**Mini digital steering servo for model vehicles**

**Who needs it and why**
- The buyer supplies steering units to a large manufacturer of ready-to-run 1/12-scale vehicles, and its prices are renegotiated every year.
- The servo turns the steering in response to the radio receiver. A spring servo saver in the vehicle takes the wheel knocks.

**Goals**
- Stall torque 3.5 kg·cm (0.34 N·m) at 6 V, in bursts of up to 1 s; steady load 0.11 N·m.
- Unloaded speed 600°/s at 6 V.
- Travel at least 80° each side of centre.
- Free play at the output no more than 2°.
- Life of 200,000 steering strokes of 60° at the steady load.

**Must fit**
- Mounting sleeves: four 4.5 mm holes on a 43.4 × 7.6 mm pattern.
- Existing linkage: output axis 6.1 mm from the pattern's middle, along its length; shaft top 14.4 mm above the mounting face.
- Existing horn: 25-tooth spline, 5.9 mm across, 4 mm engaged; self-tapping screw for a 1.7 mm pilot, 6 mm deep.
- Receiver: 4.8 to 6 V, about 9 W at stall; 50 Hz pulses, centre 1.5 ms. Three-way plug, 2.54 mm pitch, for 0.64 mm square pins.
- Lead at least 170 mm long, leaving low at the output end. A 10 N pull must not reach its connections inside.

**Limits**
- Room: 55 mm long, 18 mm wide, 22 mm below the mounting face.
- Mass: 28 g with lead.
- Dry use, 0 to 40 °C.

**Business**
- 50,000 a year.
- Price ex works: US$4.50 in the first year, then 3% less each year.
- The maker is a small-drives firm with assembly lines, a toolroom, plastics moulding, turning, gear cutting and circuit-board assembly. Its regular suppliers cover die casting, stampings, powder metal, springs, magnets, bearings, motors, cable, plating and packaging.

## Design

Heights are from the servo's base. Lengths along the case are from its middle, positive toward the output.

**1. What the steering asks of the shaft**

A 10 mm horn turns 0.34 N·m into 34 N of side force at the top of the spline. That is the worst outside load on the bearings and ears. Stall is a brief overload; the teeth must live at a third of it.

The mounting holes leave 43.4 − 4.5 = 38.9 mm between them, so they limit the body more than the 55 mm does. The linkage fixes the output at x = 6.1.

**2. A cheap motor and a 218:1 train**

The price aim points to a brushed N20 motor rather than a coreless one: 12 mm can, 10 mm across flats, 30,000 rpm, 2.4 mN·m at 1.6 A. With 0.2 ohm in plug, lead and bridge it draws 6 / 3.95 = 1.52 A and gives 2.28 mN·m. At about 91% per mesh, four meshes pass on 69%: 2.28 × 218 × 0.69 = 343 mN·m. Free speed is 30,000 / 218 = 138 rpm, or 825°/s, which the controller limits to 600.

Three meshes would save a gear. But an 18 mm wide case with 1 mm walls takes a 16 mm wheel, about 3:1 on the last mesh. The other two would then need 8.5:1 each, and a 77-tooth wheel at module 0.35 is 27 mm across.

**3. Folding the train onto two pins**

Four gear centres in a row would put the motor almost 30 mm from the output, outside the body. So the first and third gears share a pin at x = −2.65, and the second turns above the motor at x = −9.65.

| Mesh | Teeth | Module | Face, mm |
|---|---|---|---|
| Motor to first | 9:62 | 0.2 | 0.8 |
| First to second | 9:38 | 0.3 | 1.3 |
| Second to third | 10:30 | 0.35 | 2.9 |
| Third to output | 10:25 | 0.5 | 3.7 |

Module and face grow with the load. The 13.1 mm output wheel nearly fills the width, so the cover's side walls are hollowed there to about 0.8 mm. The third wheel passes 0.25 mm from the output hub, which limits its diameter.

The second gear's pin has to stand directly above the motor pinion. A bridge in the deck carries it, and the second gear is a bell over that bridge.

**4. Plastic teeth, with stall as the limit**

Brass or steel wheels would give more reserve, but cost more. At this price the four larger gears are moulded in unfilled acetal. Only the motor pinion is brass: its wall between bore and tooth root is 0.26 mm.

The last mesh carries 0.34 / 0.00625 = 54 N. Its notched root stress is estimated at 88 MPa, against 2 × 70 / 1.5 = 93 MPa for a brief overload. At the steady load it falls to about 28 MPa, below the 42 MPa taken for a million cycles. But the 93 MPa holds at room temperature. At 40 °C acetal yields at about 60 MPa and bears 80, so the three moulded meshes, at 83 to 88, fall short at stall: they need wider faces or a stronger material before release.

The pins are hardened steel, 1.2 mm. The last mesh pushes 58 N near the middle of an 8.85 mm span: 58 × 8.85 / 4 = 128 N·mm, or about 760 MPa. The third gear's input mesh, close to the upper socket, adds about 8%.

**5. Holding the output beside the third wheel**

The output gear turns below on a 4 mm post of the deck and above in an oil-filled bronze bush. Horn and mesh together load the bush with (34 × 13.2 + 58 × 1.65) / 6.65 = 82 N, or 6 MPa over 6 × 2.3 mm.

A ball bearing costs more, and a full ring beside the shaft would hit the third wheel. The bush is therefore a ring above that wheel, with a 280° skirt reaching down around the rest of the shaft. A horn force toward the third wheel rests on the ring alone: 34 × 13.2 / 7.55 = 59 N, or 14 MPa over 6 × 0.7 mm.

**6. Motor upright, electronics beside it**

A motor lying down would need a crown gear, whose mesh depends on axial setting. Standing, it keeps every mesh spur and fills one end of the case from z = 1.7 to 16.7. The other end takes the potentiometer under the deck, with the board below it.

The potentiometer costs less than a magnetic sensor and sits directly under the output. Its flatted shaft enters the output gear, where four crush ribs take up the play.

**7. Three case pieces, with the ears on the top one**

A gear deck between two covers gives access from both sides. Bush and ears are both in the top cover, so the larger bearing load reaches the vehicle without crossing a joint.

Horn force tilts the servo: 34 × 14.4 / 7.6 = 64 N, shared by the two ears, 32 N per hole. Over 3.5 mm of ear 2.2 mm thick and 7.3 mm wide that is 19 MPa. Even doubled for the notch at the root, that is far below the 100 MPa or so at which moist glass-filled nylon (PA6-GF30) breaks. It also takes formed screw threads. With ears 49.4 mm overall, a closed mounting hole would leave 0.75 mm at the tip, so each is open through a 3.1 mm throat.

**8. Electronics and wires**

- The board is 16.2 × 12.8 × 1 mm and carries controller, regulator and two half bridges. A foam pad presses it up against ribs; a second shields it from the potentiometer's lugs.
- The controller keeps travel within 90° each way. Stop ribs in the cover meet a tab on the output gear at 100°.
- After 2 s of stall the drive is cut to a third.
- Two motor wires and three potentiometer wires have service loops, so they can be soldered with the board outside the case.
- A soft grommet, squeezed in the end wall, grips the lead.

**Making, at 50,000 a year**

- *Case pieces:* injection moulded in PA6-GF30, with walls mostly 1 mm, and 0.6° draft on the tall ones.
- *Gears:* injection moulded in acetal, with gate marks sunk in wells or ledges. The 1.23 mm bores are closer than general moulding tolerance, so core pins are lapped to size after trial shots.
- *Motor pinion:* drawn brass pinion wire, turned, drilled and reamed.
- *Bush:* pressed and sintered bronze, sized and oiled.
- *Board:* two-layer FR4, parts placed and reflowed.
- *Grommet:* moulded TPE. *Pads and label:* die cut.
- *Bought:* motor, potentiometer, pins, screws, lead with plug.

**Assembly and service**

1. Slide the first gear under the bridge; press in both pins.
2. Add the second gear, output gear and third gear, greased.
3. Press the bush into the top cover, fit the cover and apply the label. Crush ribs hold it while the servo is turned over, once.
4. Press the pinion on the motor; bond the motor in its pocket.
5. Fit the potentiometer with its two screws.
6. Stick the first foam pad on the board, thread the lead through the grommet, solder the wires, fold in the board and seat the grommet.
7. Store centre and ends through the programming pad.
8. Stick the second pad in the bottom cover and fit that with four 1.6 × 20 screws.

Removing those screws opens both sides. The motor is bonded and is not a service part.

**Check against the brief**

| Target | Verdict |
|---|---|
| Stall 0.34 N·m at 6 V | To be tested; calculated 0.343, no reserve; a shortfall needs a higher ratio, for which the speed leaves room |
| Steady 0.11 N·m, 200,000 strokes | To be tested; teeth at 28 of 42 MPa |
| 600°/s | Met by calculation; 825 available at 6 V |
| Travel 80° each way | Met, 90° |
| Free play 2° | To be tested; estimate 1.7°, of which (0.03 + 0.06 + 0.03) / 6.25 rad = 1.1° arises at the last mesh |
| Mounting, linkage, horn | Met: 4.5 mm holes at 43.4 × 7.6 mm; axis at 6.1 mm, top at 33.8 − 19.4 = 14.4 mm; 25 teeth, 5.9 mm across, 4.1 mm long; pilot 1.7 × 6.5 mm |
| Supply, pulses, plug | Supply met; 6² / 3.95 = 9.1 W at stall. Plug met: three sockets at 2.54 mm for 0.64 mm pins. Pulses to be tested with the controller's software |
| Lead 170 mm; 10 N pull | Length met, about 190 mm; leaves the output end 3.4 mm up; pull to be tested |
| Room 55 × 18 mm, 22 mm below mounting face | Met: 49.4 × 15.5 mm, 19.4 mm below |
| 28 g with lead | Estimated 22.5 g; to be weighed |
| 0 to 40 °C | Missed at stall: teeth at 88 of 80 MPa at 40 °C; the rest to be tested |
| 50,000 a year | Processes suit it; line rate to be tested |
| US$4.50, then 3% less yearly | Not costed, which must be done before release; acetal gears, brushed motor, potentiometer and plain bearings serve it |

Weak spots, the first and third still open:

- The last mesh has about 5% in hand at stall at room temperature, and none at 40 °C. There is no clutch, so a hard jam at speed can strip teeth. The buyer must be asked at what torque the servo saver gives way.
- At 4.8 V stall torque falls to about 0.27 N·m.
- The bridge holds its pin only 1.9 mm deep, lead-in included. Its hold at stall has to be worked out.
- The case is not sealed against water.
- The output goes slack without supply.

design.py (build123d, millimetres) builds the pieces and their assembly, and ends with product, the parts list, where each made piece names the folder of its shop programs. Its other words: bodies: what moves as one, the first standing still; joins: how the copies of a body hold; joints: a tree, each at 0 in the pose drawn; stops: copies that meet at the end of a range; couples: gears, screws, belts and cables; cables: drawn only; order: each copy with the way it comes from, and how far; show: about six seconds of the product at work; part_of: the larger machine; yearly: how many are made in a year; spec: the ratings, loads, sizes and flows of such a product; drives: what moves each axis; tools: tool points with their payload. Part 1 of 2:

FILE: design.py
"""Mini digital steering servo, 3.5 kg-cm: three-part moulded case, four spur meshes, potentiometer feedback."""
import math
from collections import namedtuple

from build123d import *


# Case, at the main seam
CASE_L, CASE_W, CORNER_R = 36.4, 15.2, 0.9
WALL, DRAFT = 1.0, 0.6
LOW_SEAM_Z, SEAM_Z = 1.7, 16.4
LEAD_IN, BLEND_R = 0.3, 0.3
LIP_T, LIP_H, LIP_PLAY, END_LIP_L = 0.8, 1.0, 0.05, 7.0  # locating lips of both joints
DECK_LIP, FLOOR_LIP = (8.5, 14), (-3.5, 14)  # from and to along the sides
GRIP_RIB_X, GRIP_RIB_W, GRIP_CRUSH = (-11, 11), 0.6, 0.04  # crush ribs that keep the top cover on until the screws are in

# Top cover
BODY_TOP_Z, BODY_FLAT_L, SHOULDER_ANGLE, EDGE_R = 28.6, 19.4, 22, 0.5
STEP_H, STEP_R, LOW_SHOULDER_ANGLE = 0.6, 0.7, 19  # toward the motor the shoulders begin with a step
ROOF_Z, ROOF_FOOT_Z, ROOF_X0, ROOF_X1, ROOF_W = 28.9, 25.4, -14.5, 13.7, 13.0
ROOF_BEVEL, ROOF_DRAFT, ROOF_BLEND_R = 55, 2, 0.25
BOSS_D, BOSS_Z, SHAFT_HOLE_D = 12.2, 29.3, 6.4
PANEL_X, PANEL_L, PANEL_RIM, PANEL_H = -7.4, 8.8, 0.5, 0.3
LABEL_L, LABEL_W, LABEL_T, LABEL_R = 7.5, 11.7, 0.2, 0.5
CEILING_Z, ROOF_WALL = 27.7, 1.1

# Ears: mini-servo mounting pattern 43.4 x 7.6
EAR_SPAN, EAR_W, EAR_Z, EAR_T, EAR_R, EAR_ROOT_R = 49.4, 14.6, 19.4, 2.2, 0.8, 0.4
MOUNT_L, MOUNT_W, MOUNT_D, THROAT_W, THROAT_R = 43.4, 7.6, 4.5, 3.1, 0.35

# Bottom cover and case screws
FLOOR_T, RELIEF_X, RELIEF_Y, RELIEF_H, RELIEF_R = 1.0, 15.0, 4.3, 0.9, 1.0
SCREW_X, SCREW_Y, SCREW_HEAD_D = 16.6, 5.9, 3.0
SCREW_D, SCREW_L, SCREW_THREAD_L, SCREW_PITCH = 1.6, 20, 7, 0.5
MOTOR_WELL_DEPTH, COVER_KEY_L = 0.2, 2.0
CROSS_L, CROSS_W, CROSS_DEPTH = 1.7, 0.45, 0.6
SCREW_HOLE_D, PILOT_D, PILOT_DEPTH, SCREW_BOSS_D = 1.8, 1.4, 7.6, 3.4

# Meshes from the motor on
# pinion_d and wheel_d are over the tips. The shifts, in modules, set the thickness of the teeth; in the first two meshes their sum also draws the centres in.
# Teeth, pins, post and bush are all greased. The moulded gears are unfilled acetal homopolymer, which yields at 70 MPa. By VDI 2736,
# root notch included, it bears 93 MPa in a brief overload (2 x yield / 1.5) and about 42 for a million cycles at 60 C.
# So stall is a brief overload, and a third of it the working load; knocks are left to the servo saver in the vehicle's steering.
# With each mesh: its contact ratio as drawn and with all bore play taken up; its force at stall; notched root stress of pinion and wheel.
FINE_CENTRES, LAST_CENTRES = 7.0, 8.75
Mesh = namedtuple("Mesh", "centres module pinion wheel pinion_d wheel_d pinion_shift wheel_shift")
MESH_1 = Mesh(FINE_CENTRES, 0.2, 9, 62, 2.35, 12.4, 0.5, -0.97)  # 1.38, 1.21; 2 N; brass, 50 MPa
MESH_2 = Mesh(FINE_CENTRES, 0.3, 9, 38, 3.52, 11.59, 0.45, -0.61)  # 1.32, 1.21; 9 N; 49, 83 MPa
MESH_3 = Mesh(FINE_CENTRES, 0.35, 10, 30, 4.3, 10.95, 0.1, -0.1)  # 1.32, 1.23; 29 N; 83, 85 MPa
MESH_4 = Mesh(LAST_CENTRES, 0.5, 10, 25, 6.2, 13.1, 0.25, -0.25)  # 1.31, 1.22; 56 N; 88, 86 MPa
PRESSURE_ANGLE = 20
PINION_ROOT_GAP, WHEEL_ROOT_GAP = 0.25, 0.15  # under the mate's tips, in modules
BACKLASH = 0.03  # in each mesh; with the play of the bores it leaves 1.7 degrees at the output
RATIO = math.prod(mesh.wheel / mesh.pinion for mesh in (MESH_1, MESH_2, MESH_3, MESH_4))

# Axes
OUTPUT_X = 6.1
CENTRE_X = OUTPUT_X - LAST_CENTRES
MOTOR_X = CENTRE_X - FINE_CENTRES
STOP_ANGLE, STALL_NM, TOP_SPEED, VOLTS = 100, 0.34, 600, 6
MOTOR_RPM, MOTOR_OHMS, FEED_OHMS = 30000, 3.75, 0.2  # the feed is plug, lead and bridge

# Gear stack
# Each gear floats by REST_GAP at the face that it rests on and END_PLAY under the cover; at the ends of that, CLEARANCE still leaves 0.1 between wheels.
REST_GAP, END_PLAY, CLEARANCE = 0.05, 0.1, 0.3
GEAR_1_FACE, GEAR_2_FACE, GEAR_3_FACE, PINION_4_FACE = 0.8, 1.3, 2.9, 3.7
GEAR_1_Z = 17.7
GEAR_2_Z = OUTPUT_Z = GEAR_1_Z + GEAR_1_FACE + CLEARANCE
PINION_4_Z = GEAR_2_Z + GEAR_2_FACE + CLEARANCE
OUTPUT_FACE = PINION_4_Z + PINION_4_FACE - OUTPUT_Z
GEAR_3_Z = OUTPUT_Z + OUTPUT_FACE + CLEARANCE
GEAR_TOP_Z = GEAR_3_Z + GEAR_3_FACE
PINION_Z, PINION_L, PINION_BORE, PINION_CHAMFER = 17.55, 1.1, 0.985, 0.1
GATE_R, BELL_GATE_R, GATE_WELL_D, GATE_WELL_DEPTH = 3.2, 4.0, 1.4, 0.2
BELL_D, BELL_BORE, GEAR_2_HUB_D = 7.1, 5.5, 4.4
DISH_D, DISH_DEPTH, DISH_LEDGE_D = 6.8, 0.9, 9.0
WHEEL_ROOM_D = 13.5  # the top cover's side walls are hollowed to this for the output gear

# Gear pins, pressed into the middle case and steadied by the top cover; the core pins of sockets and bores are lapped to size after trial shots
PIN_D, CENTRE_PIN_L, BRIDGE_PIN_L, PIN_TOP_Z = 1.2, 14, 8.5, 28.3
GEAR_BORE, PIN_SEAT_D, PIN_SOCKET_D, SOCKET_TOP_Z, SOCKET_LEAD_IN = 1.23, 1.185, 1.21, 28.4, 0.15
PIN_BOSS_D, BRIDGE_BOSS_D = 3.2, 2.4  # the boss over the bridge stays outside the third gear's teeth

# Output gear: 25-tooth servo spline, 5.9 across, with the pilot hole for the horn screw
SPLINE_TEETH, SPLINE_D, SPLINE_ROOT_D, SPLINE_Z, SPLINE_TOP_Z = 25, 5.9, 5.5, 29.4, 33.8
HORN_HOLE_D, HORN_RING_D, HORN_RING_DEPTH, JOURNAL_D, SPLINE_CHAMFER = 1.7, 3.1, 0.1, 6.0, 0.3
HORN_HOLE_DEPTH, GROOVE_R, GROOVE_W, GROOVE_DEPTH, OUTPUT_LEDGE_D = 6.5, 3.7, 1.4, 1.6, 10.7
TAB_W, TAB_R, THRUST_R, STOP_L, STOP_T = 2.4, 6.2, 4.2, 2.5, 1.6

# Output bush: a ring over the third gear, and a skirt that reaches down beside it
BUSH_Z, BUSH_L, BUSH_D, BUSH_BORE, BUSH_PRESS = 26.0, 2.5, 9.2, 6.1, 0.07  # pressing it in closes the bore by about half the interference
RING_Z, SKIRT_ANGLE = GEAR_TOP_Z + CLEARANCE, 280
BUSH_CHAMFER, BUSH_LAND, BUSH_KEY_W, BUSH_KEY_R, BUSH_SEAT_D = 0.2, 0.1, 1.5, 5.1, 11

# Gear deck, with a dome over the motor
DECK_Z, RIB_T, MOTOR_RIB_Y, DOME_T = 15.3, 0.8, 1.6, 0.8
POST_FOOT_D, POST_D, POST_TOP_Z, POST_PLAY = 5.6, 4.0, 22.4, 0.06
BRIDGE_D, BRIDGE_Z, BRIDGE_TOP_Z = 3.8, 18.85, 21.7
ARCH_D, ARCH_FOOT_D, ARCH_BORE, ARCH_FRONT = 5.0, 6.2, 2.9, 0.6

# N20 motor, its tags folded flat
MOTOR_Z, MOTOR_D, MOTOR_AF, MOTOR_L, MOTOR_BOSS_D, MOTOR_BOSS_H, MOTOR_SHAFT_D = 16.7, 12, 10, 15, 4.0, 0.7, 1.0
MOTOR_TAG_Y, MOTOR_TAG_W, MOTOR_TAG_H, MOTOR_PLAY, GLUE_LINE = 4.0, 1.2, 0.6, 0.03, 0.1

# Potentiometer
POT_D, POT_H, POT_BUSH_D, POT_BUSH_H, POT_KEY_W = 10, 4.5, 3.2, 2.0, 1.9
POT_SHAFT_D, POT_SHAFT_AF, POT_FLAT_Z, POT_TOP_Z = 2.0, 1.4, 22.5, 25.2
KEY_PLAY, KEY_RIB_D, KEY_RIB_PITCH, KEY_CRUSH = 0.16, 0.4, 1.0, 0.04  # four ribs, each crushed on a flat, leave no dead band
POT_PLAY, POT_KEY_ANGLE, POT_LUG_Y, POT_LUG_L = 0.1, 50, -3.6, 1.5
CLAMP_R, CLAMP_L, CLAMP_HEAD_D, CLAMP_WASHER_T = 6.6, 4, 4.8, 0.4  # two washer-head screws that grip its rim
SEAT_H = POT_H - 0.15  # it stands proud, so that the heads bear on it first

# Board, controller downward, and its wire holes
BOARD_X, BOARD_Z, BOARD_L, BOARD_W, BOARD_T, BOARD_R = 6.2, 4.0, 16.2, 12.8, 1.0, 0.5
BOARD_RIB_X, BOARD_RIB_Y, BOARD_POST, BOARD_STOP_Y, BACKSTOP_GAP = (-0.6, 12.8), 5.4, (1.2, 1.0), 3.2, 0.2
PAD_PITCH, WIRE_HOLE_D, MOTOR_WIRE_D, POT_WIRE_D = 2.0, 0.8, 0.7, 0.5
MOTOR_LOOP_R, MOTOR_LOOP_Z, POT_LOOP_R, POT_LOOP_Y, WIRE_GAP = 2.1, 7.0, 1.55, 4.5, 0.1  # service loops of the wires
LEAD_PADS = [(12.9, k * PAD_PITCH) for k in (1, 0, -1)]
MOTOR_PADS = [(1.5, side * 4.5) for side in (-1, 1)]
POT_PADS = [(OUTPUT_X + k * PAD_PITCH, -5.0) for k in (-1, 0, 1)]
FOAM_L, FOAM_W, FOAM_T, FOAM_R, FOAM_AT = 8, 9, 2.0, 1.0, (8.1, 0.6)

# Lead and grommet
CORE_D = 1.2
LEAD_Z = BOARD_Z - CORE_D / 2
NOTCH_W, NOTCH_H, NECK_L, FLANGE, FLANGE_T, SLEEVE_L, SLEEVE_TAPER = 5.8, 3.4, 1.1, 0.6, 0.8, 1.6, 10
NECK_SQUEEZE, LEAD_SQUEEZE = 0.3, 0.2  # the closed case squeezes the grommet by a fifth, and so grips the lead

LEAD_WAY = [(16.4, 0, LEAD_Z, 0, 0), (22, 0, LEAD_Z, 0, 0), (32, 0.5, LEAD_Z, 5, -20), (44, 2, LEAD_Z, 9, -30), (62, 8, 2.2, 30, -55),
            (84, 26, 1.8, 35, -90), (106, 29, 1.8, -25, -90), (116, 10, 1.8, -95, -90), (100, -5, 1.8, -180, -90),
            (82, -3.5, 1.8, -180, -135), (65, -3.4, 1.9, -180, -180)]  # x, y, z, heading and roll of the lead's middle core

# JR servo plug: three sockets at 2.54 for 0.64 square pins
PLUG_PITCH, PLUG_L, PLUG_W, PLUG_H, PLUG_KEY = 2.54, 14.5, 7.9, 2.7, 0.6
GRIP_L, GRIP_W, GRIP_H = 5.0, 8.5, 3.3
WINDOW_X, WINDOW_L, WINDOW_DEPTH, LATCH_L, LATCH_W = 4.2, 3.2, 0.9, 1.5, 1.2
CONTACT_W, CONTACT_X, CONTACT_L, MOUTH_W = 1.7, 0.8, 11.0, 1.5
PLUG_AT, PLUG_HEADING = (45, -3.4), 0

UP = (Align.CENTER, Align.CENTER, Align.MIN)
DOWN = (Align.CENTER, Align.CENTER, Align.MAX)
OUT = (Align.MIN, Align.CENTER, Align.MIN)
SCREWS = [(sx * SCREW_X, sy * SCREW_Y) for sx in (1, -1) for sy in (1, -1)]
CLAMPS = [(OUTPUT_X + side * CLAMP_R, 0) for side in (1, -1)]


def tan(degrees):
    return math.tan(math.radians(degrees))


def polar(radius, radians):
    return radius * math.cos(radians), radius * math.sin(radians)


def level(z):
    return Plane.XY.offset(z)


FLARE = (SEAM_Z - LOW_SEAM_Z) * tan(DRAFT)
BASE_L, BASE_W = CASE_L + 2 * FLARE, CASE_W + 2 * FLARE


def lead_in(x, y, z, d, way, size=LEAD_IN):
    """The chamfer at the mouth of a hole that runs from z up (way 1) or down (way -1)."""
    return Solid.make_cone(d / 2 + size, d / 2, size, Plane((x, y, z), z_dir=(0, 0, way)))


def ring_edges(part, d, z):
    """The circular edges of diameter d at the height z."""
    return [e for e in part.edges().filter_by(GeomType.CIRCLE) if abs(2 * e.radius - d) < 0.01 and abs(e.center().Z - z) < 0.01]


def spur(module, teeth, shift, tip_r, root_r, turn):
    """Involute spur gear with a tooth at the angle turn; radial flanks below the base circle, and a full round in each root."""
    pitch_r, step = module * teeth / 2, 2 * math.pi / teeth
    base_r = pitch_r * math.cos(math.radians(PRESSURE_ANGLE))
    thickness = module * (math.pi / 2 + 2 * shift * tan(PRESSURE_ANGLE)) - BACKLASH / 2

    def lean(r):
        return math.acos(min(base_r / r, 1))

    def half(r):
        return thickness / (2 * pitch_r) + math.tan(lean(pitch_r)) - lean(pitch_r) - math.tan(lean(r)) + lean(r)

    # The flank ends at foot_r, where the round that reaches down to root_r touches it
    foot_r = root_r
    for _ in range(30):
        gap = step / 2 - half(foot_r)
        foot_r += root_r - foot_r * (math.cos(lean(foot_r)) - math.sin(gap)) / math.cos(gap + lean(foot_r))
    start_r = base_r if base_r > foot_r + module / 10 else foot_r
    radii = [start_r + (tip_r - start_r) * (k / 5) ** 1.5 for k in range(6)]
    foot = half(foot_r)
    with BuildSketch() as gear:
        with BuildLine():
            for k in range(teeth):
                at = math.radians(turn) + k * step
                for side in (-1, 1):
                    Spline([polar(r, at + side * half(r)) for r in radii])
                    if foot_r < start_r:
                        Line(polar(foot_r, at + side * foot), polar(start_r, at + side * foot))
                ThreePointArc(*[polar(tip_r, at + side * half(tip_r)) for side in (-1, 0, 1)])
                ThreePointArc(polar(foot_r, at + foot), polar(root_r, at + step / 2), polar(foot_r, at + step - foot))
        make_face()
    return gear.sketch


def pinion(mesh, toward):
    """A mesh's pinion, with a tooth toward its wheel."""
    root_r = mesh.centres - mesh.wheel_d / 2 - PINION_ROOT_GAP * mesh.module
    return spur(mesh.module, mesh.pinion, mesh.pinion_shift, mesh.pinion_d / 2, root_r, toward)


def wheel(mesh, toward):
    """A mesh's wheel, with a gap toward its pinion."""
    root_r = mesh.centres - mesh.pinion_d / 2 - WHEEL_ROOT_GAP * mesh.module
    return spur(mesh.module, mesh.wheel, mesh.wheel_shift, mesh.wheel_d / 2, root_r, toward + 180 / mesh.wheel)


def motor_outline(grow):
    """The section of the motor's can, larger by grow all round."""
    with BuildSketch() as outline:
        Circle(MOTOR_D / 2 + grow)
        Rectangle(MOTOR_AF + 2 * grow, 2 * MOTOR_D, mode=Mode.INTERSECT)
    return outline.sketch


def case_room(z, height):
    """The inside of the case between its four screw bosses, from z on; it widens downward."""
    with BuildPart() as room:
        with BuildSketch(level(z)):
            Rectangle(CASE_L - 2 * WALL, CASE_W - 2 * WALL)
            with GridLocations(2 * SCREW_X + SCREW_BOSS_D, 2 * SCREW_Y + SCREW_BOSS_D, 2, 2):
                RectangleRounded(2 * SCREW_BOSS_D, 2 * SCREW_BOSS_D, SCREW_BOSS_D / 2, mode=Mode.SUBTRACT)
            fillet(vertices().filter_by(lambda v: abs(v.X) > SCREW_X + 0.1 or abs(v.Y) > SCREW_Y + 0.1), BLEND_R + 0.2)
        extrude(amount=height)
        draft(room.faces().filter_by(Axis.Z, reverse=True), level(z), DRAFT)
    return room.part


def shoulders(top_z, flat_l, step=0):
    """The side profile of the top cover: flat in the middle, falling toward both ends, with or without a step toward the motor."""
    run, step_l = (EAR_SPAN - flat_l) / 2, step / tan(ROOF_BEVEL)
    low_z = top_z - run * tan(SHOULDER_ANGLE)
    motor_end = [(-EAR_SPAN / 2, low_z)]
    if step:
        motor_end = [(-flat_l / 2 - step_l, top_z - step), (-EAR_SPAN / 2, top_z - step - (run - step_l) * tan(LOW_SHOULDER_ANGLE))]
    with BuildPart() as prism:
        with BuildSketch(Plane.XZ):
            Polygon((-EAR_SPAN / 2, 0), (EAR_SPAN / 2, 0), (EAR_SPAN / 2, low_z), (flat_l / 2, top_z), (-flat_l / 2, top_z), *motor_end, align=None)
            if step:
                fillet(vertices().filter_by(lambda v: -flat_l / 2 - 2 * step_l < v.X < 0), STEP_R)
        extrude(amount=CASE_W, both=True)
    return prism.part


def roof(top_z, foot_z, inset):
    """The raised roof with its two bevels, or, inset, the room under it."""
    with BuildPart() as block:
        for z in (foot_z, top_z):
            run = (ROOF_Z - z) / tan(ROOF_BEVEL) - inset / math.sin(math.radians(ROOF_BEVEL))
            with BuildSketch(level(z)):
                with Locations(((ROOF_X0 + ROOF_X1) / 2, 0)):
                    Rectangle(ROOF_X1 - ROOF_X0 + 2 * run, ROOF_W - 2 * inset + 2 * (ROOF_Z - z) * tan(ROOF_DRAFT))
        loft(ruled=True)
    return block.part


def top_cover_skin():
    with BuildPart() as skin:
        with BuildSketch(level(EAR_Z)) as waist:
            RectangleRounded(CASE_L, CASE_W, CORNER_R)
        extrude(amount=ROOF_Z - EAR_Z, taper=DRAFT)
        extrude(waist.sketch, amount=SEAM_Z - EAR_Z)
        add(shoulders(BODY_TOP_Z, BODY_FLAT_L, STEP_H), mode=Mode.INTERSECT)
        crown = [e for e in skin.edges() if e.bounding_box().min.Z > EAR_Z + EAR_T and not (abs(e.center().Y) < 1 and abs(e.center().X) < ROOF_X1)]
        fillet(crown, EDGE_R)
        add(roof(ROOF_Z, ROOF_FOOT_Z, 0))
        fillet([e for e in skin.edges(Select.NEW) if abs(e.center().Y) > ROOF_W / 2], ROOF_BLEND_R)
        # Boss round the output, and the frame of the label
        with Locations((OUTPUT_X, 0, ROOF_Z)):
            Cylinder(BOSS_D / 2, BOSS_Z - ROOF_Z, align=UP)
        with BuildSketch(level(ROOF_Z)):
            with Locations((PANEL_X, 0)):
                Rectangle(PANEL_L, ROOF_W)
                RectangleRounded(PANEL_L - 2 * PANEL_RIM, ROOF_W - 2 * PANEL_RIM, LABEL_R, mode=Mode.SUBTRACT)
        extrude(amount=PANEL_H)
        # Ears with their open holes and root blends
        with BuildSketch(level(EAR_Z)):
            RectangleRounded(EAR_SPAN, EAR_W, EAR_R)
            with GridLocations(MOUNT_L, MOUNT_W, 2, 2):
                Circle(MOUNT_D / 2, mode=Mode.SUBTRACT)
            with GridLocations(EAR_SPAN, MOUNT_W, 2, 2):
                Rectangle(EAR_SPAN - MOUNT_L, THROAT_W, mode=Mode.SUBTRACT)
            fillet(vertices().filter_by(lambda v: abs(abs(abs(v.Y) - MOUNT_W / 2) - THROAT_W / 2) < 0.01), THROAT_R)
        extrude(amount=EAR_T)
        root_l = CASE_L - 2 * (EAR_T + EAR_ROOT_R) * tan(DRAFT) + 2 * EAR_ROOT_R
        with BuildSketch(Plane.XZ):
            with Locations((0, EAR_Z + EAR_T)):
                Rectangle(root_l, EAR_ROOT_R, align=(Align.CENTER, Align.MIN))
            with Locations([(side * root_l / 2, EAR_Z + EAR_T + EAR_ROOT_R) for side in (1, -1)]):
                Circle(EAR_ROOT_R, mode=Mode.SUBTRACT)
        extrude(amount=CASE_W / 2 - CORNER_R, both=True)
    return skin.part


def top_cover_room():
    with BuildPart() as room:
        add(shoulders(CEILING_Z, BODY_FLAT_L - 2 * WALL))
        add(case_room(SEAM_Z, ROOF_Z - SEAM_Z), mode=Mode.INTERSECT)
        fillet([e for e in room.edges() if e.bounding_box().min.Z > EAR_Z and abs(e.center().Y) > ROOF_W / 4], BLEND_R)
        add(roof(CEILING_Z, ROOF_FOOT_Z - WALL, ROOF_WALL) & case_room(SEAM_Z, ROOF_Z - SEAM_Z))
    return room.part


def make_top_cover():
    with BuildPart() as cover:
        add(top_cover_skin())
        add(top_cover_room(), mode=Mode.SUBTRACT)
        # Room for the output gear's teeth
        with BuildSketch(level(GEAR_3_Z)):
            with Locations((OUTPUT_X, 0)):
                Circle(WHEEL_ROOM_D / 2)
        extrude(amount=SEAM_Z - GEAR_3_Z, taper=-DRAFT, mode=Mode.SUBTRACT)
        # Seat of the output bush, with a pocket for its key, and open toward the third gear
        with BuildSketch(level(BUSH_Z)):
            with Locations((OUTPUT_X, 0)):
                Circle(BUSH_SEAT_D / 2)
                Rectangle(BUSH_KEY_R + WALL, BUSH_KEY_W + 2 * WALL, align=(Align.MIN, Align.CENTER))
        extrude(amount=ROOF_Z - WALL - BUSH_Z)
        with Locations((CENTRE_X, 0, BUSH_Z)):
            Cylinder(MESH_3.wheel_d / 2 + CLEARANCE, RING_Z - BUSH_Z, align=UP, mode=Mode.SUBTRACT)
        # Stop ribs
        with BuildSketch(level(CEILING_Z)):
            for side in (1, -1):
                with Locations(Location((OUTPUT_X, 0), side * STOP_ANGLE)):
                    with Locations((BUSH_D / 2 + SOCKET_LEAD_IN, side * (TAB_W + STOP_T) / 2)):
                        Rectangle(STOP_L, STOP_T, align=(Align.MIN, Align.CENTER))
        extrude(amount=GEAR_3_Z - CEILING_Z, taper=DRAFT)
        with Locations((OUTPUT_X, 0, BUSH_Z)):
            Cylinder((BUSH_D - BUSH_PRESS) / 2, BUSH_L, align=UP, mode=Mode.SUBTRACT)
            Cylinder(SHAFT_HOLE_D / 2, BOSS_Z - BUSH_Z, align=UP, mode=Mode.SUBTRACT)
            Box(BUSH_KEY_R + END_PLAY, BUSH_KEY_W + END_PLAY, BUSH_L - BUSH_CHAMFER, align=OUT, mode=Mode.SUBTRACT)
        add(lead_in(OUTPUT_X, 0, BUSH_Z, BUSH_D - BUSH_PRESS, 1, SOCKET_LEAD_IN), mode=Mode.SUBTRACT)
        # Sockets of the gear pins
        for x, d, z in ((CENTRE_X, PIN_BOSS_D, GEAR_TOP_Z - DISH_DEPTH + END_PLAY), (MOTOR_X, BRIDGE_BOSS_D, GEAR_TOP_Z + END_PLAY)):
            with Locations((x, 0, z)):
                Cylinder(d / 2, ROOF_Z - WALL - z, align=UP)
                Cylinder(PIN_SOCKET_D / 2, SOCKET_TOP_Z - z, align=UP, mode=Mode.SUBTRACT)
            add(lead_in(x, 0, z, PIN_SOCKET_D, 1, SOCKET_LEAD_IN), mode=Mode.SUBTRACT)
        # Pilot holes of the case screws
        for x, y in SCREWS:
            with Locations((x, y, SEAM_Z)):
                Cylinder(PILOT_D / 2, PILOT_DEPTH, align=UP, mode=Mode.SUBTRACT)
            add(lead_in(x, y, SEAM_Z, PILOT_D, 1), mode=Mode.SUBTRACT)
    return cover.part


def lip(length, at, turn, z, height):
    """A locating lip whose outer face, toward turn, passes through at and has a lead-in."""
    with BuildPart() as bar:
        with BuildSketch(Plane((*at, z), x_dir=(*polar(1, math.radians(turn)), 0), z_dir=(*polar(1, math.radians(turn - 90)), 0))):
            Polygon((-LIP_T, 0), (0, 0), (0, height - LEAD_IN), (-LEAD_IN, height), (-LIP_T, height), align=None)
        extrude(amount=length / 2, both=True)
    return bar.part


def bridge_window():
    """The room under the bridge, where the motor pinion meets gear 1."""
    with BuildPart() as window:
        with BuildSketch(level(MOTOR_Z)):
            with Locations((MOTOR_X, 0)):
                Circle((MOTOR_BOSS_D + MOTOR_PLAY) / 2)
            split(bisect_by=Plane.YZ.offset(MOTOR_X + ARCH_FRONT))
            with Locations((MOTOR_X, 0)):
                Circle(ARCH_BORE / 2)
        extrude(amount=BRIDGE_Z - MOTOR_Z)
    return window.part


def motor_dome():
    """It lifts the deck over the motor, and its sides locate the top cover."""
    with BuildPart() as dome:
        with BuildSketch(level(SEAM_Z)):
            with Locations((MOTOR_X, 0)):
                add(motor_outline(WALL))
                Rectangle(CASE_L, CASE_W - 2 * WALL - 2 * LIP_PLAY, mode=Mode.INTERSECT)
        extrude(amount=MOTOR_Z + DOME_T - SEAM_Z)
        chamfer(dome.edges().group_by(Axis.Z)[-1], LEAD_IN)
    return dome.part


def grommet_notch():
    with BuildPart() as notch:
        with BuildSketch(level(LOW_SEAM_Z)):
            with Locations((CASE_L / 2, 0)):
                Rectangle(3 * WALL, NOTCH_W)
        extrude(amount=NOTCH_H, taper=DRAFT)
    return notch.part


def make_middle_case():
    with BuildPart() as case:
        with BuildSketch(level(LOW_SEAM_Z)):
            RectangleRounded(BASE_L, BASE_W, CORNER_R + FLARE)
        extrude(amount=SEAM_Z - LOW_SEAM_Z, taper=DRAFT)
        add(case_room(DECK_Z, LOW_SEAM_Z - DECK_Z), mode=Mode.SUBTRACT)
        fillet(case.edges().filter_by_position(Axis.Z, DECK_Z - 0.01, DECK_Z + 0.01), BLEND_R)
        # Lips inside the top cover, and the ribs that grip it
        add(motor_dome())
        (x0, x1), inside = DECK_LIP, CASE_W / 2 - WALL
        for side in (1, -1):
            add(lip(x1 - x0, ((x0 + x1) / 2, side * (inside - LIP_PLAY)), side * 90, SEAM_Z, LIP_H))
            add(lip(END_LIP_L, (side * (CASE_L / 2 - WALL - LIP_PLAY), 0), 90 - side * 90, SEAM_Z, LIP_H))
            for x in GRIP_RIB_X:
                add(lip(GRIP_RIB_W, (x, side * (inside + GRIP_CRUSH)), side * 90, SEAM_Z, LIP_H))
        # Motor pocket: up into the dome, with a partition on one flat and two ribs on the other
        with BuildSketch(level(DECK_Z)):
            with Locations((MOTOR_X, 0)):
                add(motor_outline(GLUE_LINE))
        extrude(amount=MOTOR_Z - DECK_Z, mode=Mode.SUBTRACT)
        fillet(case.edges().filter_by_position(Axis.Z, MOTOR_Z - 0.01, MOTOR_Z + 0.01).filter_by(lambda e: e.length > LIP_H), BLEND_R)
        flat = MOTOR_AF / 2 + GLUE_LINE
        with BuildSketch(level(DECK_Z)):
            with Locations((MOTOR_X + flat + WALL / 2, 0)):
                Rectangle(WALL, CASE_W - WALL)
            with Locations([(MOTOR_X - flat, side * MOTOR_RIB_Y) for side in (1, -1)]):
                Rectangle(CASE_L / 2 - WALL / 2 + MOTOR_X - flat, WALL, align=(Align.MAX, Align.CENTER))
            # Two stops on the partition keep the board off the motor's wires
            with Locations([(BOARD_X - BOARD_L / 2 - END_PLAY, side * BOARD_STOP_Y) for side in (1, -1)]):
                Rectangle(BOARD_X - BOARD_L / 2 - END_PLAY - MOTOR_X - flat - WALL / 2, WALL, align=(Align.MAX, Align.CENTER))
        extrude(amount=BOARD_Z - DECK_Z, taper=DRAFT)
        # Ribs that the board is pressed against
        with BuildSketch(level(DECK_Z)):
            with Locations([(x, side * (BOARD_RIB_Y + CASE_W / 2 - WALL / 2) / 2) for x in BOARD_RIB_X for side in (1, -1)]):
                Rectangle(WALL, CASE_W / 2 - WALL / 2 - BOARD_RIB_Y)
        extrude(amount=BOARD_Z + BOARD_T - DECK_Z, taper=DRAFT)
        # Potentiometer seat with its key notch and two screw bosses
        with Locations((OUTPUT_X, 0, DECK_Z)):
            Cone(POT_D / 2 + WALL - SEAT_H * tan(DRAFT), POT_D / 2 + WALL, SEAT_H, align=DOWN)
        with BuildSketch(level(DECK_Z)):
            with Locations((OUTPUT_X, 0)):
                Rectangle(RIB_T, CASE_W - WALL)
        extrude(amount=-SEAT_H, taper=DRAFT)
        with Locations([(x, y, DECK_Z) for x, y in CLAMPS]):
            Cone(SCREW_BOSS_D / 2 - SEAT_H * tan(DRAFT), SCREW_BOSS_D / 2, SEAT_H, align=DOWN)
        seat_d = POT_D + POT_PLAY
        mouth_d = seat_d + 2 * SEAT_H * tan(DRAFT)
        with Locations((OUTPUT_X, 0, DECK_Z)):
            Cone(mouth_d / 2, seat_d / 2, SEAT_H, align=DOWN, mode=Mode.SUBTRACT)
        with BuildSketch(level(DECK_Z)):
            with Locations(Location((OUTPUT_X, 0), POT_KEY_ANGLE)):
                Rectangle(POT_D / 2 + WALL + CLEARANCE, POT_KEY_W + POT_PLAY, align=(Align.MIN, Align.CENTER))
        extrude(amount=-SEAT_H, taper=-DRAFT, mode=Mode.SUBTRACT)
        add(lead_in(OUTPUT_X, 0, DECK_Z - SEAT_H, mouth_d, 1, LEAD_IN / 2), mode=Mode.SUBTRACT)
        # Post of the output gear, with three ribs; its foot is cut back for the first gear
        with BuildSketch(level(SEAM_Z)):
            with Locations((OUTPUT_X, 0)):
                Circle(POST_FOOT_D / 2)
            split(bisect_by=Plane.YZ.offset(CENTRE_X + MESH_1.wheel_d / 2 + CLEARANCE))
        extrude(amount=OUTPUT_Z - REST_GAP - SEAM_Z, taper=DRAFT)
        with Locations((OUTPUT_X, 0, SEAM_Z)):
            Cylinder(POST_D / 2, POST_TOP_Z - SEAM_Z, align=UP)
            Box(RIB_T, CASE_W - 2 * WALL - LIP_T, LIP_H, align=UP)
            Box(CASE_L / 2 - WALL - LIP_T / 2 - OUTPUT_X, RIB_T, LIP_H, align=OUT)
        chamfer(case.edges().group_by(Axis.Z)[-1], LEAD_IN)
        with Locations((OUTPUT_X, 0, DECK_Z)):
            Cylinder((POT_BUSH_D + POT_PLAY) / 2, POT_BUSH_H + CLEARANCE, align=UP, mode=Mode.SUBTRACT)
            Cylinder((POT_SHAFT_D + CLEARANCE) / 2, POST_TOP_Z - DECK_Z, align=UP, mode=Mode.SUBTRACT)
        add(lead_in(OUTPUT_X, 0, DECK_Z, POT_BUSH_D + POT_PLAY, 1), mode=Mode.SUBTRACT)
        # Bridge over the motor pinion
        for d, top_z in ((ARCH_FOOT_D, GEAR_2_Z - CLEARANCE), (ARCH_D, BRIDGE_TOP_Z - LEAD_IN)):
            with BuildSketch(level(MOTOR_Z + DOME_T)):
                with Locations((MOTOR_X, 0)):
                    Circle(d / 2)
                split(bisect_by=Plane.YZ.offset(MOTOR_X + ARCH_FRONT), keep=Keep.BOTTOM)
            extrude(amount=top_z - MOTOR_Z - DOME_T)
        with Locations((MOTOR_X, 0, BRIDGE_Z)):
            Cylinder(BRIDGE_D / 2, BRIDGE_TOP_Z - BRIDGE_Z, align=UP)
        add(bridge_window(), mode=Mode.SUBTRACT)
        with Locations((MOTOR_X, 0, MOTOR_Z)):
            Cylinder((MOTOR_BOSS_D + MOTOR_PLAY) / 2, DOME_T, align=UP, mode=Mode.SUBTRACT)
        add(lead_in(MOTOR_X, 0, MOTOR_Z, MOTOR_BOSS_D + MOTOR_PLAY, 1, SOCKET_LEAD_IN), mode=Mode.SUBTRACT)
        # Seats of the gear pins
        with Locations((CENTRE_X, 0, GEAR_1_Z - REST_GAP)):
            Cylinder(PIN_BOSS_D / 2, GEAR_1_Z - REST_GAP - (PIN_TOP_Z - CENTRE_PIN_L) + WALL, align=DOWN)
        for x, z, length in ((CENTRE_X, GEAR_1_Z - REST_GAP, CENTRE_PIN_L), (MOTOR_X, BRIDGE_TOP_Z, BRIDGE_PIN_L)):
            with Locations((x, 0, PIN_TOP_Z)):
                Cylinder(PIN_SEAT_D / 2, length, align=DOWN, mode=Mode.SUBTRACT)
            add(lead_in(x, 0, z, PIN_SEAT_D, -1, SOCKET_LEAD_IN), mode=Mode.SUBTRACT)
        # Screw holes and the notch of the grommet
        with Locations([(x, y, DECK_Z) for x, y in CLAMPS]):
            Cylinder(PILOT_D / 2, SEAT_H, align=DOWN, mode=Mode.SUBTRACT)
        for x, y in CLAMPS:
            add(lead_in(x, y, DECK_Z - SEAT_H, PILOT_D, 1, LEAD_IN / 2), mode=Mode.SUBTRACT)
        with Locations([(x, y, LOW_SEAM_Z) for x, y in SCREWS]):
            Cylinder(SCREW_HOLE_D / 2, SEAM_Z - LOW_SEAM_Z, align=UP, mode=Mode.SUBTRACT)
        add(grommet_notch(), mode=Mode.SUBTRACT)
    return case.part


def make_bottom_cover():
    with BuildPart() as cover:
        with BuildSketch():
            RectangleRounded(BASE_L, BASE_W, CORNER_R + FLARE)
        extrude(amount=LOW_SEAM_Z)
        # Corner reliefs for the screw heads
        with BuildSketch():
            with GridLocations(BASE_L, BASE_W, 2, 2):
                RectangleRounded(BASE_L - 2 * RELIEF_X, BASE_W - 2 * RELIEF_Y, RELIEF_R)
        extrude(amount=RELIEF_H, mode=Mode.SUBTRACT)
        with Locations(SCREWS):
            Cylinder(SCREW_HOLE_D / 2, LOW_SEAM_Z, align=UP, mode=Mode.SUBTRACT)
        # Tray
        with BuildSketch(level(FLOOR_T)):
            RectangleRounded(2 * (RELIEF_X - WALL), BASE_W - 2 * WALL - 4 * LIP_PLAY, BLEND_R)
            RectangleRounded(BASE_L - 2 * WALL - 4 * LIP_PLAY, 2 * (RELIEF_Y - FLANGE), BLEND_R)
        extrude(amount=LOW_SEAM_Z - FLOOR_T, mode=Mode.SUBTRACT)
        # Lips inside the middle case
        (x0, x1), lip_h = FLOOR_LIP, LOW_SEAM_Z + LIP_H - FLOOR_T
        for side in (1, -1):
            add(lip(x1 - x0, ((x0 + x1) / 2, side * (BASE_W / 2 - WALL - 2 * LIP_PLAY)), side * 90, FLOOR_T, lip_h))
        add(lip(END_LIP_L, (WALL + 2 * LIP_PLAY - BASE_L / 2, 0), 180, FLOOR_T, lip_h))
        # Well under the motor, whose floor backs its rear boss
        with BuildSketch(level(FLOOR_T - MOTOR_WELL_DEPTH)):
            with Locations((MOTOR_X, 0)):
                add(motor_outline(BACKSTOP_GAP))
        extrude(amount=LOW_SEAM_Z, mode=Mode.SUBTRACT)
        # Backstops of the board; one carries a key, which stands on the motor and holds the cover 2 mm off if it is the wrong way round
        with BuildSketch(level(FLOOR_T)):
            with Locations([(x, side * (BOARD_RIB_Y + BOARD_POST[1] / 2)) for x in BOARD_RIB_X for side in (1, -1)]):
                Rectangle(*BOARD_POST)
            with Locations((BOARD_RIB_X[1], BOARD_RIB_Y - COVER_KEY_L / 2)):
                Rectangle(BOARD_POST[0], COVER_KEY_L)
        extrude(amount=BOARD_Z - BACKSTOP_GAP - FLOOR_T)
    return cover.part


def make_first_gear():
    """Wheel on the deck, with three wells that keep the gate marks off it, and the pinion above"""
    height = PINION_4_Z - REST_GAP - GEAR_1_Z
    with BuildPart() as gear:
        extrude(wheel(MESH_1, 180), amount=GEAR_1_FACE, dir=(0, 0, 1))
        extrude(pinion(MESH_2, 180), amount=height, dir=(0, 0, 1))
        Cylinder(GEAR_BORE / 2, height, align=UP, mode=Mode.SUBTRACT)
        with PolarLocations(GATE_R, 3):
            Cylinder(GATE_WELL_D / 2, GATE_WELL_DEPTH, align=UP, mode=Mode.SUBTRACT)
    return gear.part


def make_second_gear():
    """A bell over the bridge: wheel at its rim, with wells for the gate marks, and pinion on top"""
    height, bell = GEAR_TOP_Z - GEAR_2_Z, BRIDGE_TOP_Z + REST_GAP - GEAR_2_Z
    with BuildPart() as gear:
        extrude(wheel(MESH_2, 0), amount=GEAR_2_FACE, dir=(0, 0, 1))
        Cylinder(BELL_D / 2, bell + WALL, align=UP)
        Cylinder(GEAR_2_HUB_D / 2, GEAR_3_Z - CLEARANCE - GEAR_2_Z, align=UP)
        extrude(pinion(MESH_3, 0), amount=height, dir=(0, 0, 1))
        Cylinder(BELL_BORE / 2, bell, align=UP, mode=Mode.SUBTRACT)
        Cylinder(GEAR_BORE / 2, height, align=UP, mode=Mode.SUBTRACT)
        add(lead_in(0, 0, bell, GEAR_BORE, 1), mode=Mode.SUBTRACT)
        with PolarLocations(BELL_GATE_R, 3):
            Cylinder(GATE_WELL_D / 2, GATE_WELL_DEPTH, align=UP, mode=Mode.SUBTRACT)
        fillet(ring_edges(gear, GEAR_2_HUB_D, bell + WALL) + ring_edges(gear, BELL_BORE, bell), BLEND_R)
    return gear.part


def make_third_gear():
    """Wheel on top, dished round the cover's boss, with a ledge for the gate marks, and the last pinion under it"""
    drop = GEAR_3_Z - PINION_4_Z
    with BuildPart() as gear:
        extrude(wheel(MESH_3, 180), amount=GEAR_3_FACE, dir=(0, 0, 1))
        extrude(pinion(MESH_4, 0), amount=drop, dir=(0, 0, -1))
        with Locations((0, 0, GEAR_3_FACE)):
            Cylinder(DISH_D / 2, DISH_DEPTH, align=DOWN, mode=Mode.SUBTRACT)
            Cylinder(DISH_LEDGE_D / 2, GATE_WELL_DEPTH, align=DOWN, mode=Mode.SUBTRACT)
            Cylinder(GEAR_BORE / 2, GEAR_3_FACE + drop, align=DOWN, mode=Mode.SUBTRACT)
        add(lead_in(0, 0, -drop, GEAR_BORE, 1, SOCKET_LEAD_IN), mode=Mode.SUBTRACT)
        fillet(ring_edges(gear, DISH_D, GEAR_3_FACE - DISH_DEPTH), BLEND_R)
    return gear.part


def make_output_gear():
    top, spline, journal = SPLINE_TOP_Z - OUTPUT_Z, SPLINE_Z - OUTPUT_Z, BUSH_Z - END_PLAY - OUTPUT_Z
    step, shoulder = 2 * math.pi / SPLINE_TEETH, (JOURNAL_D - SPLINE_ROOT_D) / 2
    hub_d = JOURNAL_D + 2 * (journal - OUTPUT_FACE) * tan(DRAFT)
    with BuildPart() as gear:
        # Wheel, cored from below, where it stands out under its pinion, with a ledge for the gate marks
        extrude(wheel(MESH_4, 180), amount=OUTPUT_FACE, dir=(0, 0, 1))
        for d, depth in ((2 * GROOVE_R + GROOVE_W, GROOVE_DEPTH), (OUTPUT_LEDGE_D, GATE_WELL_DEPTH)):
            with BuildSketch():
                Circle(d / 2)
                Circle(GROOVE_R - GROOVE_W / 2, mode=Mode.SUBTRACT)
            extrude(amount=depth, mode=Mode.SUBTRACT)
        fillet([edge for side in (1, -1) for edge in ring_edges(gear, 2 * GROOVE_R + side * GROOVE_W, GROOVE_DEPTH)], BLEND_R)
        # Hub, and the stop tab, whose heel runs under the bush and keeps the gear down
        with Locations((0, 0, OUTPUT_FACE)):
            Cone(hub_d / 2, JOURNAL_D / 2, journal - OUTPUT_FACE, align=UP)
        fillet(ring_edges(gear, hub_d, OUTPUT_FACE), BLEND_R)
        for reach, z in ((TAB_R, BUSH_Z - CLEARANCE), (THRUST_R, BUSH_Z - END_PLAY)):
            with BuildSketch(level(z - OUTPUT_Z)):
                Rectangle(reach, TAB_W, align=(Align.MIN, Align.CENTER))
                Circle(reach, mode=Mode.INTERSECT)
            extrude(amount=OUTPUT_Z + OUTPUT_FACE - z)
        # Journal, whose shoulder leads into the bush
        with Locations((0, 0, journal)):
            Cylinder(JOURNAL_D / 2, spline - journal, align=UP)
        with Locations((0, 0, spline)):
            Cone(JOURNAL_D / 2, JOURNAL_D / 2 - 2 * shoulder, 2 * shoulder, align=UP)
        # Spline
        with BuildSketch(level(spline)):
            with BuildLine():
                for k in range(SPLINE_TEETH):
                    ThreePointArc(polar(SPLINE_ROOT_D / 2, (k - 0.5) * step), polar(SPLINE_D / 2, k * step), polar(SPLINE_ROOT_D / 2, (k + 0.5) * step))
            make_face()
        extrude(amount=top - spline)
        with BuildSketch(Plane.XZ):
            Polygon((SPLINE_D / 2 - SPLINE_CHAMFER, top), (SPLINE_D / 2 + SPLINE_CHAMFER, top - 2 * SPLINE_CHAMFER), (SPLINE_D / 2 + SPLINE_CHAMFER, top), align=None)
        revolve(axis=Axis.Z, mode=Mode.SUBTRACT)
        with Locations((0, 0, top)):
            Cylinder(HORN_HOLE_D / 2, HORN_HOLE_DEPTH, align=DOWN, mode=Mode.SUBTRACT)
            Cylinder(HORN_RING_D / 2, HORN_RING_DEPTH, align=DOWN, mode=Mode.SUBTRACT)
        add(lead_in(0, 0, top - HORN_RING_DEPTH, HORN_HOLE_D, -1, SOCKET_LEAD_IN), mode=Mode.SUBTRACT)
        # Bore for the post and keyed recess for the potentiometer's shaft
        Cylinder((POST_D + POST_PLAY) / 2, POST_TOP_Z + CLEARANCE - OUTPUT_Z, align=UP, mode=Mode.SUBTRACT)
        add(lead_in(0, 0, 0, POST_D + POST_PLAY, 1, SOCKET_LEAD_IN), mode=Mode.SUBTRACT)
        with BuildSketch():
            Circle((POT_SHAFT_D + POT_PLAY) / 2)
            Rectangle(POST_D, POT_SHAFT_AF + KEY_PLAY, mode=Mode.INTERSECT)
            with GridLocations(KEY_RIB_PITCH, POT_SHAFT_AF + KEY_RIB_D - 2 * KEY_CRUSH, 2, 2):
                Circle(KEY_RIB_D / 2, mode=Mode.SUBTRACT)
        extrude(amount=POT_TOP_Z + CLEARANCE - OUTPUT_Z, mode=Mode.SUBTRACT)
    return gear.part


def make_motor_pinion():
    """Pressed on the motor's shaft"""
    with BuildPart() as gear:
        extrude(pinion(MESH_1, 0), amount=PINION_L, dir=(0, 0, 1))
        Cylinder(PINION_BORE / 2, PINION_L, align=UP, mode=Mode.SUBTRACT)
        add(lead_in(0, 0, 0, PINION_BORE, 1, PINION_CHAMFER), mode=Mode.SUBTRACT)
    return gear.part


def make_output_bush():
    """Oil-filled upper bearing of the output gear, clocked in its seat by a key; each chamfer ends in a land for the punch"""
    bore_r, outer_r, edge = BUSH_BORE / 2, BUSH_D / 2, BUSH_LAND + BUSH_CHAMFER
    with BuildPart() as bush:
        for z, angle in ((RING_Z - BUSH_Z, 360), (0, SKIRT_ANGLE)):
            with BuildSketch(Plane.XZ.rotated((0, 0, -SKIRT_ANGLE / 2))):
                Polygon((bore_r, z + BUSH_CHAMFER), (bore_r + BUSH_LAND, z + BUSH_CHAMFER), (bore_r + edge, z), (outer_r, z),
                        (outer_r, BUSH_L - BUSH_CHAMFER), (outer_r - BUSH_LAND, BUSH_L - BUSH_CHAMFER), (outer_r - edge, BUSH_L), (bore_r, BUSH_L), align=None)
            revolve(axis=Axis.Z, revolution_arc=angle)
        with Locations((outer_r - edge, 0)):
            Box(BUSH_KEY_R - outer_r + edge, BUSH_KEY_W, BUSH_L - BUSH_CHAMFER, align=OUT)
    return bush.part


def make_board():
    """Bare control board; it is fitted face down"""
    with BuildPart() as board:
        with BuildSketch():
            RectangleRounded(BOARD_L, BOARD_W, BOARD_R)
            with Locations([(x - BOARD_X, -y) for x, y in LEAD_PADS + MOTOR_PADS + POT_PADS]):
                Circle(WIRE_HOLE_D / 2, mode=Mode.SUBTRACT)
        extrude(amount=BOARD_T)
    return board.part


def make_insulating_pad():
    """Self-adhesive foam. One shields the board from the potentiometer's lugs; the other, on the bottom cover,
    is squeezed 38% by the controller and presses the board against its ribs"""
    with BuildPart() as pad:
        with BuildSketch():
            RectangleRounded(FOAM_L, FOAM_W, FOAM_R)
        extrude(amount=FOAM_T)
    return pad.part


def make_label():
    with BuildPart() as label:
        with BuildSketch():
            RectangleRounded(LABEL_L, LABEL_W, LABEL_R)
        extrude(amount=LABEL_T)
    return label.part


def make_grommet():
    """Strain relief in the end wall; its origin lies on the wall's outer face"""
    with BuildPart() as grommet:
        with BuildSketch(Plane.YZ):
            RectangleRounded(NOTCH_W + NECK_SQUEEZE, NOTCH_H + NECK_SQUEEZE, BLEND_R)
        extrude(amount=-NECK_L)
        for x in (0, -NECK_L - FLANGE_T):
            with BuildSketch(Plane.YZ.offset(x)):
                RectangleRounded(NOTCH_W + 2 * FLANGE, NOTCH_H + 2 * FLANGE, FLANGE + BLEND_R)
            extrude(amount=FLANGE_T)
        with BuildSketch(Plane.YZ.offset(FLANGE_T)):
            RectangleRounded(NOTCH_W, NOTCH_H, CORE_D)
        extrude(amount=SLEEVE_L, taper=SLEEVE_TAPER)
        with BuildSketch(Plane.YZ):
            SlotOverall(3 * CORE_D - LEAD_SQUEEZE, CORE_D - LEAD_SQUEEZE)
        extrude(amount=FLANGE_T + SLEEVE_L, both=True, mode=Mode.SUBTRACT)
    return grommet.part


def make_motor_can():
    """Bought motor, its front face on z = 0"""
    with BuildPart() as can:
        extrude(motor_outline(0), amount=-MOTOR_L)
        fillet(can.edges().group_by(Axis.Z)[-1], 0.4)
        with Locations((0, 0, MOTOR_BOSS_H)):
            Cylinder(MOTOR_BOSS_D / 2, MOTOR_L + 2 * MOTOR_BOSS_H, align=DOWN)
            Cylinder(MOTOR_SHAFT_D / 2 + 0.02, MOTOR_L + MOTOR_BOSS_H, align=DOWN, mode=Mode.SUBTRACT)
        with Locations([(0, side * MOTOR_TAG_Y, -MOTOR_L) for side in (1, -1)]):
            Box(MOTOR_TAG_W, MOTOR_TAG_W, MOTOR_TAG_H, align=DOWN)
    return can.part


def make_motor_rotor():
    with BuildPart() as shaft:
        with Locations((0, 0, -MOTOR_L + END_PLAY)):
            Cylinder(MOTOR_SHAFT_D / 2, MOTOR_L - END_PLAY + PINION_Z + PINION_L - MOTOR_Z, align=UP)
        chamfer(shaft.edges().group_by(Axis.Z)[-1], 0.1)
    return shaft.part


def make_potentiometer_body():
    """Bought potentiometer, its front face on z = 0"""
    with BuildPart() as body:
        Cylinder(POT_D / 2, POT_H, align=DOWN)
        Box(POT_D / 2 + RIB_T, POT_KEY_W, POT_H, rotation=(0, 0, POT_KEY_ANGLE), align=(Align.MIN, Align.CENTER, Align.MAX))
        Cylinder(POT_BUSH_D / 2, POT_BUSH_H, align=UP)
        with Locations((0, 0, POT_BUSH_H)):
            Cylinder(POT_SHAFT_D / 2 + 0.02, POT_BUSH_H + POT_H - WALL, align=DOWN, mode=Mode.SUBTRACT)
        with Locations([(x - OUTPUT_X, POT_LUG_Y, -POT_H) for x, _ in POT_PADS]):
            Box(1.0, 0.3, POT_LUG_L, align=DOWN)
    return body.part


def make_potentiometer_shaft():
    with BuildPart() as shaft:
        with Locations((0, 0, POT_TOP_Z - DECK_Z)):
            Cylinder(POT_SHAFT_D / 2, POT_TOP_Z - DECK_Z + POT_H - WALL - END_PLAY, align=DOWN)
        chamfer(shaft.edges().group_by(Axis.Z)[-1], 0.4)
        with Locations([(0, side * (POT_SHAFT_AF + POT_SHAFT_D) / 2, POT_FLAT_Z - DECK_Z) for side in (1, -1)]):
            Box(POT_SHAFT_D, POT_SHAFT_D, POT_TOP_Z - POT_FLAT_Z, align=UP, mode=Mode.SUBTRACT)
    return shaft.part


def gear_pin(length):
    with BuildPart() as pin:
        Cylinder(PIN_D / 2, length, align=DOWN)
        chamfer(pin.edges().filter_by(GeomType.CIRCLE), 0.12)
    return pin.part


def make_centre_pin():
    return gear_pin(CENTRE_PIN_L)


def make_bridge_pin():
    return gear_pin(BRIDGE_PIN_L)

def forming_screw(length, washer_t=0):
    """Bought thread-forming screw with a low pan head and a cross recess."""
    with BuildPart() as screw:
        Cylinder(SCREW_HEAD_D / 2, RELIEF_H + washer_t, align=UP)
        fillet(screw.edges().group_by(Axis.Z)[-1], BLEND_R)
        if washer_t:
            Cylinder(CLAMP_HEAD_D / 2, washer_t, align=UP)
        Cylinder(SCREW_D / 2, length, align=DOWN)
        chamfer(screw.edges().group_by(Axis.Z)[0], LEAD_IN)
        with BuildSketch(level(RELIEF_H + washer_t)):
            Rectangle(CROSS_L, CROSS_W)
            Rectangle(CROSS_W, CROSS_L)
        extrude(amount=-CROSS_DEPTH, taper=8, mode=Mode.SUBTRACT)
    return screw.part


def make_case_screw():
    return forming_screw(SCREW_L)


def make_potentiometer_screw():
    return forming_screw(CLAMP_L, CLAMP_WASHER_T)


PLUG_WAYS = [k * PLUG_PITCH for k in (1, 0, -1)]
CONTACT_Z = GRIP_H - PLUG_H / 2


def make_plug_housing():
    """Bought with the lead; its nose lies at x = 0."""
    along = (Align.MIN, Align.CENTER, Align.MAX)
    with BuildPart() as plug:
        with Locations((0, 0, GRIP_H)):
            Box(PLUG_L, PLUG_W, PLUG_H, align=along)
        chamfer(plug.edges().filter_by(Axis.X).group_by(Axis.Z)[0], PLUG_KEY)
        with Locations((PLUG_L - GRIP_L, 0, GRIP_H)):
            Box(GRIP_L, GRIP_W, GRIP_H, align=along)
        with Locations((WINDOW_X, 0, GRIP_H)):
            Box(WINDOW_L, GRIP_W, WINDOW_DEPTH, align=along, mode=Mode.SUBTRACT)
        with Locations([(WINDOW_X + WINDOW_L - LATCH_L, y, GRIP_H) for y in PLUG_WAYS]):
            Box(LATCH_L, LATCH_W, WINDOW_DEPTH, align=along)
        for x, width in ((0, MOUTH_W), (CONTACT_X, CONTACT_W + 0.04)):
            with Locations([(x, y, CONTACT_Z + width / 2) for y in PLUG_WAYS]):
                Box(PLUG_L, width, width, align=along, mode=Mode.SUBTRACT)
    return plug.part


def make_plug_contact():
    with BuildPart() as contact:
        with BuildSketch(Plane.YZ):
            RectangleRounded(CONTACT_W, CONTACT_W, 0.5)
            Rectangle(CONTACT_W - 0.4, CONTACT_W - 0.4, mode=Mode.SUBTRACT)
        extrude(amount=CONTACT_L)
    return contact.part


PLUG_PLACE = Location((*PLUG_AT, 0), PLUG_HEADING)

if __name__ == "__main__":
    screw, clamp, foam, contact = make_case_screw(), make_potentiometer_screw(), make_insulating_pad(), make_plug_contact()
    assembly = Compound(children=[
        Location() * make_middle_case(),  # Middle case-1
        Location() * make_top_cover(),  # Top cover-1
        Location() * make_bottom_cover(),  # Bottom cover-1
        Location((PANEL_X, 0, ROOF_Z)) * make_label(),  # Label-1
        *[Location((x, y, RELIEF_H), (180, 0, 0)) * screw for x, y in SCREWS],  # Case screw
        Location((OUTPUT_X, 0, OUTPUT_Z)) * make_output_gear(),  # Output gear-1
        Location((OUTPUT_X, 0, BUSH_Z)) * make_output_bush(),  # Output bush-1
        Location((CENTRE_X, 0, GEAR_3_Z)) * make_third_gear(),  # Third gear-1
        Location((MOTOR_X, 0, GEAR_2_Z)) * make_second_gear(),  # Second gear-1
        Location((CENTRE_X, 0, GEAR_1_Z)) * make_first_gear(),  # First gear-1
        Location((CENTRE_X, 0, PIN_TOP_Z)) * make_centre_pin(),  # Centre pin-1
        Location((MOTOR_X, 0, PIN_TOP_Z)) * make_bridge_pin(),  # Bridge pin-1
        Location((MOTOR_X, 0, PINION_Z)) * make_motor_pinion(),  # Motor pinion-1
        Location((MOTOR_X, 0, MOTOR_Z)) * make_motor_can(),  # Motor can-1
        Location((MOTOR_X, 0, MOTOR_Z)) * make_motor_rotor(),  # Motor rotor-1
        Location((OUTPUT_X, 0, DECK_Z)) * make_potentiometer_body(),  # Potentiometer body-1
        Location((OUTPUT_X, 0, DECK_Z)) * make_potentiometer_shaft(),  # Potentiometer shaft-1
        *[Location((x, y, DECK_Z - POT_H), (180, 0, 0)) * clamp for x, y in CLAMPS],  # Potentiometer screw
        Location((BOARD_X, 0, BOARD_Z + BOARD_T), (180, 0, 0)) * make_board(),  # Board-1
        *[Location((*FOAM_AT, z)) * foam for z in (BOARD_Z + BOARD_T, FLOOR_T)],  # Insulating pad
        Location((BASE_L / 2, 0, LEAD_Z)) * make_grommet(),  # Grommet-1
        PLUG_PLACE * make_plug_housing(),  # Plug housing-1
        *[PLUG_PLACE * Location((CONTACT_X, y, CONTACT_Z)) * contact for y in PLUG_WAYS],  # Plug contact
    ])


def lead_core(k):
    """One core of the flat lead, from its pad through the grommet to its socket; the lead turns on edge in its loop."""
    side = 1 - k
    points = [["frame", [*LEAD_PADS[k], LEAD_Z], [1, 0, 0]]]
    for x, y, z, heading, roll in LEAD_WAY:
        across = Rot(0, 0, heading) * Rot(roll, 0, 0) * Pos(0, side * CORE_D, 0)
        points.append(["frame", list(Vector(x, y, z) + across.position), [*polar(1, math.radians(heading)), 0]])
    for x in (PLUG_L + 1, CONTACT_X + CONTACT_L):
        points.append(["frame", list((PLUG_PLACE * Pos(x, PLUG_WAYS[k], CONTACT_Z)).position), [*polar(-1, math.radians(PLUG_HEADING)), 0]])
    return points


def motor_wire(k):
    """20 mm of 28 AWG: from its tag under the partition, up past the board's edge, and in a loop down into its hole."""
    (x, y), r = MOTOR_PADS[k], MOTOR_LOOP_R
    low, rise_x = MOTOR_Z - MOTOR_L - MOTOR_WIRE_D / 2, x - 2 * r
    way = [((MOTOR_X + MOTOR_TAG_W / 2, math.copysign(MOTOR_TAG_Y, y), low), (1, 0, 0)), ((rise_x - r, y, low), (1, 0, 0)), ((rise_x, y, low + r), (0, 0, 1)),
           ((rise_x, y, MOTOR_LOOP_Z), (0, 0, 1)), ((x - r, y, MOTOR_LOOP_Z + r), (1, 0, 0)), ((x, y, MOTOR_LOOP_Z), (0, 0, -1)), ((x, y, BOARD_Z + BOARD_T), (0, 0, -1))]
    return [["frame", list(at), list(heading)] for at, heading in way]


def pot_wire(k):
    """24 mm of 32 AWG, folded once over the pad; drawn out, it lets the board stand 15 mm clear of the case."""
    (x, y), r = POT_PADS[k], POT_LOOP_R
    high = DECK_Z - POT_H - WIRE_GAP - POT_WIRE_D / 2
    low = high - 2 * r
    way = [((POT_LUG_Y + 0.2, high), (1, 0)), ((POT_LOOP_Y, high), (1, 0)), ((POT_LOOP_Y + r, high - r), (0, -1)), ((POT_LOOP_Y, low), (-1, 0)),
           ((y + r, low), (-1, 0)), ((y, low - r), (0, -1)), ((y, BOARD_Z + BOARD_T), (0, -1))]
    return [["frame", [x, *at], [0, *heading]] for at, heading in way]


def shaft_joint(name, x, z):
    return {"name": name, "type": "hinge", "on": "frame", "moves": name, "at": [x, 0, z], "axis": [0, 0, 1]}


MOTOR = "brushed DC motor N20, 12 x 10 x 15, high-power winding, 6 V, 30000 rpm, 2.4 mNm and 1.6 A at stall"
POT = "servo potentiometer 10 mm, 5k linear, 270 deg, flatted 2 mm shaft"
LEAD = "servo lead 3 x 26 AWG with JR plug, 3 A"
BLACK, NATURAL = "#1c1b1b plastic", "#d8d4b4 plastic"

product = {
    "name": "Mini digital steering servo, 3.5 kg-cm",
    "yearly": 50000,
    "part_of": "radio-controlled model vehicle",
